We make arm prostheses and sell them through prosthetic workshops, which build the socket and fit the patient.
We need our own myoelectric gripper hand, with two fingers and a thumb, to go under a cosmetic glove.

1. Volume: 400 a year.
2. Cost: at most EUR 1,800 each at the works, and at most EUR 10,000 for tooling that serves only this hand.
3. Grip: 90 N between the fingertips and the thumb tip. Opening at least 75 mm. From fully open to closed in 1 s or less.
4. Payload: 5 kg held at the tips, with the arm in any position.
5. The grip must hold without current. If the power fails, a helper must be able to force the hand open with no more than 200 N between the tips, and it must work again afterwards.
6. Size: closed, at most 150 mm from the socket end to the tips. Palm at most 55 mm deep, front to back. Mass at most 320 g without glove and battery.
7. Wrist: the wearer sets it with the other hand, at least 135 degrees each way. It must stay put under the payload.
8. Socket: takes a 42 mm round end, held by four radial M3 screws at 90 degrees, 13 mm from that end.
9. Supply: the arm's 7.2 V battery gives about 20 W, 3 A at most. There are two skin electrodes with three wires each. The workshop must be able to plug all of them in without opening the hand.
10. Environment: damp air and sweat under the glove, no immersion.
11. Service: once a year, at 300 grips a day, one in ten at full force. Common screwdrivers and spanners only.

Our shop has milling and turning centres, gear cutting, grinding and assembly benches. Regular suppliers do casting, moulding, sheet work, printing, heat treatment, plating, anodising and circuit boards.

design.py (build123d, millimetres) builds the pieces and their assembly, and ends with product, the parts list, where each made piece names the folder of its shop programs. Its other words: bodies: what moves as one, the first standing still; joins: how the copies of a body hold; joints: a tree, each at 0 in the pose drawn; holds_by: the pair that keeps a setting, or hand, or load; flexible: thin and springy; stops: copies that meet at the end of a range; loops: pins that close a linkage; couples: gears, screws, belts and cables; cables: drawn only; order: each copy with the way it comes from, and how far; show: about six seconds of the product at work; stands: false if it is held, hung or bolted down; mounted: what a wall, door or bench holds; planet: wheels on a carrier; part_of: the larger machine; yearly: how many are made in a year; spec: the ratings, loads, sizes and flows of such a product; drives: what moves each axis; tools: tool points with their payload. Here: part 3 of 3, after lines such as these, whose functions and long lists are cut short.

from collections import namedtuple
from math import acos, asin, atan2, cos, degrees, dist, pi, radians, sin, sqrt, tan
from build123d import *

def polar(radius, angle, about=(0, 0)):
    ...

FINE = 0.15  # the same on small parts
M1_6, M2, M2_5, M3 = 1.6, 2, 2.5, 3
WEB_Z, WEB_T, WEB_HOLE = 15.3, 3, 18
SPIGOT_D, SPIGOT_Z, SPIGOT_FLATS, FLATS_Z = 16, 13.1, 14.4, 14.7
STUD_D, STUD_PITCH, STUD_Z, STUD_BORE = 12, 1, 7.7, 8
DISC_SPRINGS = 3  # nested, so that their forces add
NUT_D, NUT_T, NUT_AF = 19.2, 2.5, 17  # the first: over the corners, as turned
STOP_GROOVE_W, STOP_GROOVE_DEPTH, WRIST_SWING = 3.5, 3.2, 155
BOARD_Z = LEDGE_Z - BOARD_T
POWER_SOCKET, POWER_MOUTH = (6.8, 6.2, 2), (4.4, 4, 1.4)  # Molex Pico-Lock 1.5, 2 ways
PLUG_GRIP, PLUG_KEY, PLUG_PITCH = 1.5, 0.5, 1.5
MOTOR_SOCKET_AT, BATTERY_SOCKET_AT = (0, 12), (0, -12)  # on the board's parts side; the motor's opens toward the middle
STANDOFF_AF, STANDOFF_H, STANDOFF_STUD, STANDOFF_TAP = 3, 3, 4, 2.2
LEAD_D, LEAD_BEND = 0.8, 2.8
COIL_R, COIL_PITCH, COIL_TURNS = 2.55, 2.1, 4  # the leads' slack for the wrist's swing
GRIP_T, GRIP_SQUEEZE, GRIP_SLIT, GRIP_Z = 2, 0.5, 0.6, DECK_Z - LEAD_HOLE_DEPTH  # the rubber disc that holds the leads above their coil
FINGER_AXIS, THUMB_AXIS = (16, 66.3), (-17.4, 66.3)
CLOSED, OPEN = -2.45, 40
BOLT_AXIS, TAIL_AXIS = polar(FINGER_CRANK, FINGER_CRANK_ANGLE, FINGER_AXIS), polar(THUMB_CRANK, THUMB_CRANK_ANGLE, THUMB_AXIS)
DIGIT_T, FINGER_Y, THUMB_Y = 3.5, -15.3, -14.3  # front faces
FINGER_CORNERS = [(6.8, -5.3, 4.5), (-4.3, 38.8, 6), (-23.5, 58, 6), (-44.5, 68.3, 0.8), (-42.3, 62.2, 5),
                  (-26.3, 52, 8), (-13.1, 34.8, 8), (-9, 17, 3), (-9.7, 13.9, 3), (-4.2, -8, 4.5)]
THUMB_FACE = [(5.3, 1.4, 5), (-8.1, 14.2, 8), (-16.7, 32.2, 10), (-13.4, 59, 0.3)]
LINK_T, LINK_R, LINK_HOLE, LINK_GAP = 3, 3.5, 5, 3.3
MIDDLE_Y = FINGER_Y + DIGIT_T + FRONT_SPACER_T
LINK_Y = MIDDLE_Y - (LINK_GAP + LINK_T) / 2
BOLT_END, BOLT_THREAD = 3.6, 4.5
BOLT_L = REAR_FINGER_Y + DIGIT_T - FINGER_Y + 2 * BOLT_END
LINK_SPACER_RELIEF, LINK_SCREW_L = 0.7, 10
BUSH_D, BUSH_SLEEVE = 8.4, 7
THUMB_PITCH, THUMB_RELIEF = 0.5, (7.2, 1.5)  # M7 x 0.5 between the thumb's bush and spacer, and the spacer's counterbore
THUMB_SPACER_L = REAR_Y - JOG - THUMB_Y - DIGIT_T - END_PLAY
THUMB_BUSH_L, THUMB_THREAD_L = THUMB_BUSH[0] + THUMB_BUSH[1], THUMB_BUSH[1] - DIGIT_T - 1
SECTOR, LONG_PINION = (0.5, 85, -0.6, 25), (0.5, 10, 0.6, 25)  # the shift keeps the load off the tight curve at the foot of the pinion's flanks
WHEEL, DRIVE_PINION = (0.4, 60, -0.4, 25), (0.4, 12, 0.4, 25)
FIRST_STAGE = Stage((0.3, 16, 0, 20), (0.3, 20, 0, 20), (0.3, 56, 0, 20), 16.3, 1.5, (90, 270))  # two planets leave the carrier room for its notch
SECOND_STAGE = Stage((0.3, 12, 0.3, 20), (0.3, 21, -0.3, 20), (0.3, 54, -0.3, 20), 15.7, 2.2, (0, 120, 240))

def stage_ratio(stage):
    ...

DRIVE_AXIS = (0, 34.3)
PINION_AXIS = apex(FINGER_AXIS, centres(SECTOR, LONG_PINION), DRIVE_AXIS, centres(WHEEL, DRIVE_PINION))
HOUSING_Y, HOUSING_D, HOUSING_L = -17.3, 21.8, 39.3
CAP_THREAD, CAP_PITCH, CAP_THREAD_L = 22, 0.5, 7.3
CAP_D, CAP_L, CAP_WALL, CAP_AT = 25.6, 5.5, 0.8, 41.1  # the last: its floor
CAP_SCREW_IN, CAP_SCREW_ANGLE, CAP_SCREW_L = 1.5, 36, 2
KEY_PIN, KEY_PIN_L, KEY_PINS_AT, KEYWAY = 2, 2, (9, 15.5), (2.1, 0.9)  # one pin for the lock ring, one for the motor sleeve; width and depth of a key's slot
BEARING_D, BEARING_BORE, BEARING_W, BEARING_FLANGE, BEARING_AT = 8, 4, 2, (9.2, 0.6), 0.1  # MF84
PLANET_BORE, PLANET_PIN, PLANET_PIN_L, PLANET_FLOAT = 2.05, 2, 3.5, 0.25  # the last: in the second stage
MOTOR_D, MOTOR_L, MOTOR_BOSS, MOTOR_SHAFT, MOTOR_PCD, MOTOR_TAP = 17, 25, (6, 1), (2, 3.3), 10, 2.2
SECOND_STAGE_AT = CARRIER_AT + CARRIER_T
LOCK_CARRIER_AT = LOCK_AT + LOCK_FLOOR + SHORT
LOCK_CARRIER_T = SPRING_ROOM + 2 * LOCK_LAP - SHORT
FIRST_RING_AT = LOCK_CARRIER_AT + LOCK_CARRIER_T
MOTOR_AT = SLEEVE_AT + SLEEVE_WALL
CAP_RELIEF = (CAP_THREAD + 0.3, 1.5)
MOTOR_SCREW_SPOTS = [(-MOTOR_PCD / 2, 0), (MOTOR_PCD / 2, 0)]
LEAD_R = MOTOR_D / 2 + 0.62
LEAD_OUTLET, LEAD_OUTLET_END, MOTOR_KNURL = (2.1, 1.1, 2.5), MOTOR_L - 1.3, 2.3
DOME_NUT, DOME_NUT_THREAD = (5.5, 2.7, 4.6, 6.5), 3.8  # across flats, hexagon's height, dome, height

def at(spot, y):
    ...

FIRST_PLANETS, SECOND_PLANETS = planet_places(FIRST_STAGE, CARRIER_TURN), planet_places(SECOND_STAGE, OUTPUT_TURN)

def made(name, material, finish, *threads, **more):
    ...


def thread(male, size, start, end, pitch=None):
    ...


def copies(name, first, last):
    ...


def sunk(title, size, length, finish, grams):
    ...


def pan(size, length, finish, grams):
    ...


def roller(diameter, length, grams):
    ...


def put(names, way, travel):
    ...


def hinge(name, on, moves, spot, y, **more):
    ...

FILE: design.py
def motor_lead(side):
    """From the motor's outlet along the sleeve's slot, out under the housing, through the grip, down the wrist in a coil, and under the pad to the plug."""
    x, z, top = side * (LEAD_D / 2 + FINE), DRIVE_AXIS[1] - LEAD_R, GRIP_Z - LEAD_BEND - 0.2
    start, quarters = 90 - 90 * side, 4 * COIL_TURNS + 1 + side
    plug = [side * PLUG_PITCH / 2, -(MOTOR_SOCKET_AT[1] - POWER_SOCKET[1] / 2 - PLUG_GRIP), BOARD_Z - POWER_SOCKET[2] / 2]
    coil = [["frame" if 2 * n < quarters else "wrist cup", [*polar(COIL_R, start + 90 * n), top - COIL_PITCH * (n - 1) / 4], [*polar(COIL_R, start + 90 * (n + 1)), -COIL_PITCH / (2 * pi)]]
            for n in range(1, quarters + 1)]
    return [["frame", [x, HOUSING_Y + MOTOR_AT + LEAD_OUTLET_END - LEAD_OUTLET[2], z], FRONT], ["frame", [x, LEAD_BEND, z], FRONT], ["frame", [x, 0, z - LEAD_BEND], DOWN],
            ["frame", [side * COIL_R, 0, GRIP_Z + GRIP_T], DOWN], ["frame", [side * COIL_R, 0, GRIP_Z], DOWN], *coil, ["wrist cup", plug, FRONT]]


UP, DOWN, FRONT, REAR = [0, 0, 1], [0, 0, -1], [0, -1, 0], [0, 1, 0]
ALLOY, GEAR_STEEL, CASE_STEEL = "aluminium 7075-T6", "alloy steel 42CrMo4", "case-hardening steel 16MnCr5"
GOLD, BLACK = "#dcaa72 anodised", "blackened steel"
MOTOR = "coreless brushed DC motor 17 x 25, graphite brushes, 7.2 V, 5.5 W, 10500 rpm, stall 20 mN m at 3.1 A, knurled shaft"
BEARING = "flanged ball bearing MF84, 4 x 8 x 2"
STAGES = [("first", FIRST_STAGE, "lock", FIRST_PLANETS, FIRST_RING_AT, "Planet", "Ring gear-1"), ("second", SECOND_STAGE, "output", SECOND_PLANETS, SECOND_STAGE_AT, "Output planet", "Clutch ring-1")]
PLANET_JOINTS = [(f"{title} planet {n}", carrier, spot, HOUSING_Y + station + stage.width / 2, -stage.ring[1] / stage.planet[1], [f"{piece}-{n}", ring])
                 for title, stage, carrier, places, station, piece, ring in STAGES for n, (_, spot) in enumerate(places, 1)]
FIRST_PINS, SECOND_PINS = copies("Planet pin", 1, 2), copies("Planet pin", 3, 5)
PINCH = at((FINGER_AXIS[0] + FINGER_CORNERS[4][0], FINGER_AXIS[1] + FINGER_CORNERS[4][1]), FINGER_Y + DIGIT_T / 2)

THUMB_PAD = at((THUMB_AXIS[0] + THUMB_FACE[3][0], THUMB_AXIS[1] + THUMB_FACE[3][1]), THUMB_Y + DIGIT_T / 2)
SOCKETS = ["Power socket-1", "Battery socket-1", *copies("Electrode socket", 1, 2)]
GRIP = 90  # newtons

product = {
    "name": "Three-digit myoelectric hand",
    "yearly": 400,
    "pieces": {
        **made("Cup", ALLOY, GOLD),
        **made("Wrist bush", "phosphor bronze", "bronze"),
        **made("Friction washer", "acetal (POM)", "black plastic"),
        **made("Lower friction washer", "acetal (POM)", "black plastic"),
        **made("Lead bush", "acetal (POM)", "black plastic"),
        **made("Lead grip", "rubber EPDM", "black rubber"),
        **made("Lead pad", "rubber EPDM", "black rubber"),
        **made("Pressure washer", "stainless steel 304", "stainless steel"),
        **made("Controller board", "FR4", "green plastic"),
        **made("Board cover", "stainless steel 304", "stainless steel"),
        **made("Base", ALLOY, GOLD, thread(True, STUD_D, (0, 0, STUD_Z), (0, 0, SPIGOT_Z - 1.5 * STUD_PITCH), STUD_PITCH)),
        **made("Front plate", ALLOY, GOLD),
        **made("Rear plate", ALLOY, GOLD),
        **made("Finger shaft", "stainless steel 420", "stainless steel"),
        **made("Thumb shaft", "stainless steel 420", "stainless steel"),
        **made("Gear bush", "phosphor bronze", "bronze"),
        **made("Finger", ALLOY, GOLD),
        **made("Thumb", ALLOY, GOLD),
        **made("Sector", CASE_STEEL, BLACK),
        **made("Middle spacer", "steel C45", BLACK),
        **made("Front spacer", "steel C45", BLACK),
        **made("Front finger bush", "brass C360", "brass"),
        **made("Rear finger bush", "brass C360", "brass"),
        **made("Thumb bush", "brass C360", "brass", thread(True, BUSH_SLEEVE, (0, 0, THUMB_BUSH_L), (0, 0, THUMB_BUSH_L - THUMB_THREAD_L), THUMB_PITCH)),
        **made("Thumb spacer", "brass C360", "brass", thread(False, BUSH_SLEEVE, (0, 0, THUMB_RELIEF[1]), (0, 0, THUMB_SPACER_L), THUMB_PITCH)),
        **made("Cross bolt", "stainless steel 420", "stainless steel", thread(True, M3, (0, 0, 0), (0, 0, BOLT_THREAD)),
               thread(True, M3, (0, 0, BOLT_L), (0, 0, BOLT_L - BOLT_THREAD))),
        **made("Link sleeve", "phosphor bronze", "bronze"),
        **made("Link", GEAR_STEEL, BLACK),
        **made("Link pin", "stainless steel 420", "stainless steel"),
        **made("Link spacer", "steel C45", BLACK),
        **made("Pinion shaft", CASE_STEEL, BLACK),
        **made("Wheel", CASE_STEEL, BLACK),
        **made("Drive housing", ALLOY, GOLD, thread(True, CAP_THREAD, (0, 0, HOUSING_L), (0, 0, HOUSING_L - CAP_THREAD_L), CAP_PITCH)),
        **made("Drive cap", ALLOY, GOLD, thread(False, CAP_THREAD, (0, 0, CAP_L), (0, 0, CAP_WALL + CAP_RELIEF[1]), CAP_PITCH)),
        **made("Output shaft", CASE_STEEL, BLACK),
        **made("Output carrier", "steel C45", "steel"),
        **made("Planet", "phosphor bronze", "bronze"),
        **made("Output planet", GEAR_STEEL, "steel"),
        **made("Ring gear", "steel C45", "steel"),
        **made("Clutch ring", CASE_STEEL, "steel"),
        **made("Clutch washer", "spring steel", "steel"),
        **made("Thrust washer", "spring steel", "steel"),
        **made("Lock sun", GEAR_STEEL, "steel"),
        **made("Lock cam", "steel C45", "steel"),
        **made("Lock spring", "spring steel", "steel", flexible=True),
        **made("Lock ring", "bearing steel 100Cr6", "steel"),
        **made("Lock carrier", "phosphor bronze", "bronze"),
        **made("Motor sun", GEAR_STEEL, "steel"),
        **made("Motor sleeve", "free-cutting steel 11SMnPb30", BLACK),
        "Motor": {"bought": MOTOR, "material": "steel", "finish": "nickel", "grams": 28,
                  "threads": [thread(False, M1_6, (*spot, 0), (*spot, MOTOR_TAP)) for spot in MOTOR_SCREW_SPOTS]},
        "Motor rotor": {"bought": MOTOR, "material": "steel", "finish": "steel", "grams": 0.6},
        "Bearing outer ring": {"bought": BEARING, "material": "bearing steel", "finish": "steel", "grams": 0.25},
        "Bearing inner ring": {"bought": BEARING, "material": "bearing steel", "finish": "steel", "grams": 0.15},
        "Pinion bush": {"bought": "wrapped composite bush 3 x 4.5 x 3, ISO 3547", "material": "mild steel strip with sintered bronze and PTFE lining", "finish": "tin-plated steel", "grams": 0.2},
        "Clutch spring": {"bought": "wave spring washer for bearing 626, 18.6 x 15.3 x 0.25, 1.9 high when free, 28 N/mm, drawn as fitted", "material": "spring steel", "finish": "steel",
                          "grams": 0.17, "flexible": True},
        "Planet pin": roller(PLANET_PIN, PLANET_PIN_L, 0.09),
        "Stop pin": {"bought": "ISO2338 3x6"},
        "Disc spring": {"bought": "disc spring DIN 2093 series C, 25 x 12.2 x 0.7, drawn as fitted: 1.15 high at 515 N", "material": "spring steel 51CrV4", "finish": "phosphated, dark grey", "grams": 2.05},
        **made("Wrist nut", "brass C360", "nickel", thread(False, STUD_D, (0, 0, 0), (0, 0, NUT_T), STUD_PITCH)),
        "Key pin": roller(KEY_PIN, KEY_PIN_L, 0.05),
        "Pivot screw": pan(M2_5, 5, "chrome", 0.32),
        "Foot screw": pan(M2_5, 5, "chrome", 0.32),
        "Drive screw": pan(M1_6, 8, "stainless steel", 0.14),
        "Cap screw": pan(M1_6, CAP_SCREW_L, "chrome", 0.06),
        "Standoff": {"bought": "male-female hexagon standoff M2 x 3 + 4, 3 across flats, brass", "material": "brass", "finish": "brass", "grams": 0.24,
                     "threads": [thread(True, M2, (0, 0, 0), (0, 0, -STANDOFF_STUD)), thread(False, M2, (0, 0, STANDOFF_H), (0, 0, STANDOFF_H - STANDOFF_TAP))]},
        "Cover screw": sunk("cross-recess countersunk screw DIN 965", M2, 3, "chrome", 0.11),
        "Plate screw": sunk("cross-recess countersunk screw DIN 965", M2_5, 5, "chrome", 0.24),
        "Motor screw": sunk("cross-recess countersunk screw DIN 965", M1_6, 3, "steel", 0.06),
        "Link screw": sunk("six-lobe countersunk screw ISO 14581 10.9", M2_5, LINK_SCREW_L, BLACK, 0.42),
        "Washer": {"bought": "washer DIN 433 M3, 3.2 x 6 x 0.5", "material": "stainless steel", "finish": "chrome", "grams": 0.08},
        "Dome nut": {"bought": "dome nut M3, 5.5 across flats, 6.5 high", "material": "stainless steel", "finish": "chrome", "grams": 0.7,
                     "threads": [thread(False, M3, (0, 0, 0), (0, 0, DOME_NUT_THREAD))]},
        "Power socket": {"bought": "board socket Molex Pico-Lock 504050-0291, 2 ways, keyed, 3.5 A", "material": "PA", "finish": "black plastic", "grams": 0.15},
        "Battery socket": {"bought": "top-entry board socket Molex Pico-SPOX 87437-0273, 2 ways, keyed, 3.5 A", "material": "PA", "finish": "ivory plastic", "grams": 0.12},
        "Motor plug": {"bought": "crimp plug Molex Pico-Lock 504051-0201, 2 ways, keyed, 3.5 A", "material": "PA", "finish": "black plastic", "grams": 0.1},
        "Electrode socket": {"bought": "board socket JST BM03B-SRSS-TB, 3 ways, keyed, 1 A", "material": "PA", "finish": "ivory plastic", "grams": 0.1},
    },
    # The friction washers float, and the clutch ring turns under an overload: each is counted with the body that stands still
    "bodies": {
        "wrist cup": ["Cup-1", "Wrist bush-1", "Friction washer-1", "Lower friction washer-1", "Controller board-1", *copies("Standoff", 1, 4), "Board cover-1",
                      *copies("Cover screw", 1, 4), "Power socket-1", "Battery socket-1", *copies("Electrode socket", 1, 2), "Motor plug-1", "Lead pad-1"],
        "frame": ["Base-1", "Lead bush-1", "Lead grip-1", "Stop pin-1", "Pressure washer-1", *copies("Disc spring", 1, DISC_SPRINGS), "Wrist nut-1", "Front plate-1", "Rear plate-1",
                  *copies("Plate screw", 1, 3), *copies("Foot screw", 1, 2), "Finger shaft-1", "Thumb shaft-1", *copies("Pivot screw", 1, 4), *copies("Gear bush", 1, 2),
                  "Pinion bush-1", "Drive housing-1", "Drive cap-1", "Clutch spring-1", *copies("Drive screw", 1, 4), "Cap screw-1", *copies("Key pin", 1, 2), "Bearing outer ring-1",
                  *copies("Clutch washer", 1, 2), "Clutch ring-1", "Ring gear-1", "Thrust washer-1", "Lock ring-1", "Motor sleeve-1", "Motor-1", *copies("Motor screw", 1, 2)],
        "fingers": ["Finger-1", "Finger-2", "Sector-1", "Middle spacer-1", "Front spacer-1", "Front finger bush-1",
                    "Rear finger bush-1", "Cross bolt-1", "Link sleeve-1", *copies("Washer", 1, 2), *copies("Dome nut", 1, 2)],
        "link": ["Link-1"],
        "thumb": ["Thumb-1", "Thumb bush-1", "Thumb spacer-1", "Link pin-1", "Link spacer-1", "Link screw-1"],
        "pinion shaft": ["Pinion shaft-1", "Wheel-1"],
        "output": ["Output shaft-1", "Output carrier-1", "Bearing inner ring-1", *SECOND_PINS],
        # On reversing, the carrier turns 80 degrees against the cam (a third of a degree at the fingers), and takes the spring along, before it drives the cam: one body here
        "lock": ["Lock carrier-1", *FIRST_PINS, "Lock cam-1", "Lock sun-1", "Lock spring-1"],
        "rotor": ["Motor rotor-1", "Motor sun-1"],
        **{name: pair[:1] for name, *_, pair in PLANET_JOINTS},
    },
    "joins": [
        ["Wrist bush-1", "Cup-1", "press"], ["Lead bush-1", "Base-1", "press"], ["Lead grip-1", "Base-1", "press"], ["Lead pad-1", "Board cover-1", "glue"],
        *[[socket, "Controller board-1", "solder"] for socket in SOCKETS],
        ["Motor plug-1", "Power socket-1", "press"],  # pushed in by hand and held by two side latches
        ["Stop pin-1", "Base-1", "press"],
        ["Gear bush-1", "Front plate-1", "press"], ["Gear bush-2", "Front plate-1", "press"], ["Pinion bush-1", "Rear plate-1", "press"],
        ["Front finger bush-1", "Finger-1", "press"], ["Rear finger bush-1", "Finger-2", "press"], ["Thumb bush-1", "Thumb-1", "press"],
        ["Wheel-1", "Pinion shaft-1", "press"],
        *[[piece, "Drive housing-1", "press"] for piece in (*copies("Key pin", 1, 2), "Bearing outer ring-1")],
        ["Bearing inner ring-1", "Output shaft-1", "press"], ["Output carrier-1", "Output shaft-1", "press"],
        *[[pin, "Lock carrier-1", "press"] for pin in FIRST_PINS],
        *[[pin, "Output carrier-1", "press"] for pin in SECOND_PINS],
        ["Lock sun-1", "Lock cam-1", "press"], ["Motor sun-1", "Motor rotor-1", "press"],
    ],
    "joints": [
        {"name": "wrist", "type": "hinge", "on": "wrist cup", "moves": "frame", "at": [0, 0, WEB_Z + WEB_T / 2], "axis": UP, "range": [-WRIST_SWING, WRIST_SWING],
         "holds_by": ["Lower friction washer-1", "Pressure washer-1"]},
        hinge("fingers", "frame", "fingers", FINGER_AXIS, MIDDLE_Y, range=[CLOSED, OPEN]),
        hinge("link", "fingers", "link", BOLT_AXIS, LINK_Y + LINK_T / 2),
        hinge("thumb", "frame", "thumb", THUMB_AXIS, THUMB_Y),
        hinge("pinion shaft", "frame", "pinion shaft", PINION_AXIS, MIDDLE_Y),
        hinge("output", "frame", "output", DRIVE_AXIS, HOUSING_Y + BEARING_AT + BEARING_W / 2),
        hinge("lock", "frame", "lock", DRIVE_AXIS, HOUSING_Y + LOCK_CARRIER_AT + LOCK_CARRIER_T / 2),
        hinge("rotor", "frame", "rotor", DRIVE_AXIS, HOUSING_Y + MOTOR_AT),
        *[hinge(name, carrier, name, spot, y) for name, carrier, spot, y, _, _ in PLANET_JOINTS],
    ],
    # The hand opens on 0.7 A at most, and the sector's lug meets the open stop: link and thumb take none of that blow. With the rotor's whole swing it is 10 N m, less than a full grip.
    # The controller takes the rise of the current for the stop, and brakes the rotor by reversing for 4 ms: that leaves 6.6 N m, and 260 MPa at the stop's foot.
    # The hand closes on its tips; if these are pushed past each other, the other lug meets the block 1.55 degrees later.
    "stops": [*[{"joint": "wrist", "at": end, "between": ["Stop pin-1", "Cup-1"]} for end in (-WRIST_SWING, WRIST_SWING)],
              {"joint": "fingers", "at": CLOSED, "between": ["Finger-1", "Thumb-1"]}, {"joint": "fingers", "at": OPEN, "between": ["Sector-1", "Rear plate-1"]}],
    "loops": [{"between": ["link", "thumb"], "at": at(TAIL_AXIS, LINK_Y + LINK_T / 2), "axis": REAR}],
    "couples": [
        {"follows": "pinion shaft", "drive": "fingers", "ratio": -SECTOR[1] / LONG_PINION[1], "between": ["Pinion shaft-1", "Sector-1"]},
        {"follows": "output", "drive": "pinion shaft", "ratio": -WHEEL[1] / DRIVE_PINION[1], "between": ["Output shaft-1", "Wheel-1"]},
        {"follows": "lock", "drive": "output", "ratio": stage_ratio(SECOND_STAGE), "between": ["Lock sun-1", "Output planet-1"], "planet": True},
        {"follows": "rotor", "drive": "lock", "ratio": stage_ratio(FIRST_STAGE), "between": ["Motor sun-1", "Planet-1"], "planet": True},
        *[{"follows": name, "drive": carrier, "ratio": ratio, "between": pair, "planet": True} for name, carrier, _, _, ratio, pair in PLANET_JOINTS],
    ],
    # 4.5 x 5.5 x 60/12 x 85/10 = 1052 to 1; each planetary stage passes 85% and each spur stage 95%, and the back-lock drags 4 N mm.
    # 5.9 mN m give 3.3 N m. Running free, the fingers turn 57 degrees a second and the tips meet at 130 mm/s.
    # The clutch lies between the fingers and the back-lock, so that a knock spins neither that nor the motor. Its spring gives 25 N as the face teeth ride over, at a radius of 9.1.
    # The cap sets it, against a gauge; 0.02 of bedding in costs 2%.
    "drives": [{"joint": "fingers", "by": ["Motor-1", "Motor rotor-1"], "rated": 3.3, "peak": 11.9, "speed": 57, "brake": True}],
    "tools": [{"on": "Finger-1", "at": PINCH, "payload_kg": 5}],
    # Battery rail: 7.2 V, 3 A peak, from two lithium cells with their protection and master switch on the arm's socket, into Battery socket-1.
    # A 3.15 A fuse guards against a short, and a resettable one against a lasting stall. The master switch stops the drive; a suppressor diode holds what the motor feeds back under 12 V.
    # Logic rail: 3.3 V, 20 mA, from the board's regulator, for the controller and the two electrodes, whose leads plug into the Electrode sockets.
    # Motor: a bridge of four MOSFETs with a 33 milliohm shunt, through Power socket-1, Motor plug-1 and two PTFE leads, AWG 26 of 0.05 mm strands, 100 and 110 long.
    # Between Lead grip-1 and Lead pad-1 they lie in a coil of four turns, which the wrist winds and unwinds by 0.43 of a turn: 0.1% of strain in the strands.
    # Its current is the only feedback; it is held to 2.85 A on full cells too, and cut 0.3 s after a stall. The back-lock needs no wire.
    # Should the controller fail to cut it, the resettable fuse (holds 1.1 A, trips from 2.2) does so in about two seconds, and so restarts it.
    # The cells, the switch, the electrodes and their leads belong to the arm.
    "cables": [{"d": LEAD_D, "finish": finish, "through": motor_lead(side)} for finish, side in (("red plastic", -1), ("black plastic", 1))],
    # Gears, pivots and wrist are greased as they go in; every screw and nut, the thumb spacer and the key pins get thread locker. The cap gets none.
    "order": [
        {"put": ["Cup-1"]},
        put("Wrist bush-1", UP, 10),
        put("Friction washer-1", UP, 10),
        {"group": "base", "steps": [{"put": ["Base-1"]}, put("Stop pin-1", DOWN, 15), put("Lead bush-1", DOWN, 15)]},
        put("@base", UP, 20),
        put("Lower friction washer-1", DOWN, 20),
        put("Pressure washer-1", DOWN, 20),
        *[put(spring, DOWN, 20) for spring in copies("Disc spring", 1, DISC_SPRINGS)[::-1]],
        put("Wrist nut-1", DOWN, 20),
        {"group": "gearbox", "steps": [
            {"put": ["Drive housing-1"]},
            put(["Bearing outer ring-1", "Bearing inner ring-1"], REAR, 45),
            put("Output shaft-1", FRONT, 20),
            {"group": "output carrier", "steps": [{"put": ["Output carrier-1"]}, put(SECOND_PINS, REAR, 8)]},
            put("@output carrier", REAR, 45),
            *[put(piece, REAR, 42) for piece in ("Clutch washer-1", "Clutch spring-1", "Clutch washer-2", "Clutch ring-1")],
            put(copies("Output planet", 1, 3), REAR, 42),
            # The back-lock is built and tried on the bench, and slides in as one.
            {"group": "back-lock", "steps": [
                {"put": ["Lock ring-1"]},
                put("Lock spring-1", REAR, 8),
                {"group": "cam", "steps": [{"put": ["Lock cam-1"]}, put("Lock sun-1", FRONT, 8)]},
                put("@cam", REAR, 10),
                {"group": "lock carrier", "steps": [{"put": ["Lock carrier-1"]}, put(FIRST_PINS, REAR, 8)]},
                put("@lock carrier", REAR, 8),
            ]},
            put("@back-lock", REAR, 42),
            put("Ring gear-1", REAR, 35),
            put(copies("Planet", 1, 2), REAR, 35),
            put("Thrust washer-1", REAR, 32),
            # A mandrel holds the stack down on its spring while the key pins go in.
            put(copies("Key pin", 1, 2), DOWN, 8),
        ]},
        {"group": "rear plate", "steps": [
            {"put": ["Rear plate-1"]},
            put("Pinion bush-1", FRONT, 15),
            put("@gearbox", REAR, 40),
            put(copies("Drive screw", 1, 4), REAR, 22),
            put(["Finger shaft-1", "Thumb shaft-1"], FRONT, 35),
            put(copies("Pivot screw", 3, 4), REAR, 28),
            # The motor's plug goes ahead of the motor, and is drawn out of the housing's exit, which lies open on the bench.
            {"group": "motor", "steps": [{"put": ["Motor-1", "Motor rotor-1"]}, put("Motor sun-1", FRONT, 8), put("Motor sleeve-1", FRONT, 32),
                                         put(copies("Motor screw", 1, 2), FRONT, 10)]},
            put("@motor", REAR, 35),
        ]},
        # The plug drops through the lead bush, the leads are laid in the grip's slits, and their slack is drawn down as the rear plate is seated.
        put("Lead grip-1", UP, 10),
        put("@rear plate", UP, 30),
        put(copies("Foot screw", 1, 2), REAR, 18),
        # The digits are built aside. The rear dome nut is set on the cross bolt first, as its head; sector and spacers then slide on bush and bolt together.
        {"group": "digits", "steps": [
            {"put": ["Finger-2"]},
            put("Rear finger bush-1", REAR, 15),
            {"group": "cross bolt", "steps": [{"put": ["Cross bolt-1"]}, put("Washer-2", REAR, 10), put("Dome nut-2", REAR, 10)]},
            put("@cross bolt", REAR, 30),
            put("Sector-1", FRONT, 25),
            put("Middle spacer-1", FRONT, 22),
            put("Link sleeve-1", FRONT, 20),
            {"group": "thumb", "steps": [
                {"put": ["Thumb-1"]},
                put("Thumb bush-1", FRONT, 18),
                put("Thumb spacer-1", REAR, 14),
                {"group": "link", "steps": [{"put": ["Link-1"]}, put("Link pin-1", REAR, 12), put("Link spacer-1", FRONT, 8)]},
                put("@link", REAR, 8),
                put("Link screw-1", FRONT, 12),
            ]},
            put("@thumb", FRONT, 22),
            put("Front spacer-1", FRONT, 20),
            {"group": "front finger", "steps": [{"put": ["Finger-1"]}, put("Front finger bush-1", FRONT, 15)]},
            put("@front finger", FRONT, 20),
            put("Washer-1", FRONT, 10), put("Dome nut-1", FRONT, 10),
        ]},
        put("@digits", FRONT, 40),
        {"group": "pinion shaft", "steps": [{"put": ["Pinion shaft-1"]}, put("Wheel-1", FRONT, 8)]},
        put("@pinion shaft", FRONT, 38),
        {"group": "front plate", "steps": [{"put": ["Front plate-1"]}, put(copies("Gear bush", 1, 2), REAR, 6)]},
        put("@front plate", FRONT, 10),
        put(copies("Plate screw", 1, 3) + copies("Pivot screw", 1, 2), FRONT, 12),
        # The drive screws are drawn tight now that the front plate has centred the drive by its pegs.
        put("Drive cap-1", REAR, 10),
        put("Cap screw-1", at(polar(1, CAP_SCREW_ANGLE), 0), 12),
        # The leads are wound on a 4 mm rod and slid up into the lead bush; the board goes on over the plug.
        {"group": "board", "steps": [{"put": ["Controller board-1"]}, put(SOCKETS, DOWN, 6)]},
        put("@board", DOWN, 12),
        put(copies("Standoff", 1, 4), DOWN, 14),
        {"put": ["Motor plug-1"], "path": [[0, POWER_MOUTH[1] + 0.5, 0], [0, 0, -10]]},
        {"group": "cover", "steps": [{"put": ["Board cover-1"]}, put("Lead pad-1", UP, 6)]},
        put("@cover", DOWN, 8),
        put(copies("Cover screw", 1, 4), DOWN, 10),
    ],
    "show": [{"move": {"fingers": OPEN}, "seconds": 1.2}, {"move": {"wrist": 70}, "seconds": 1.2}, {"move": {"fingers": CLOSED}, "seconds": 1.2},
             {"move": {"wrist": -90}, "seconds": 1.5}, {"move": {"fingers": OPEN}, "seconds": 0.9}, {"move": {"wrist": 0, "fingers": 0}, "seconds": 1.2}],
    "mounted": ["Cup-1"],
    "stands": False,
    "part_of": "forearm prosthesis",
    "spec": {"size": [None, None, 134], "grams": 280, "volts": 7.2, "watts": 20, "mates": [["Cup-1", "M3"]],
             "loads": [{"on": "Finger-1", "newtons": GRIP / 2, "way": [1, 0, 0], "at": PINCH}, {"on": "Thumb-1", "newtons": GRIP, "way": [-1, 0, 0], "at": THUMB_PAD}]},
}
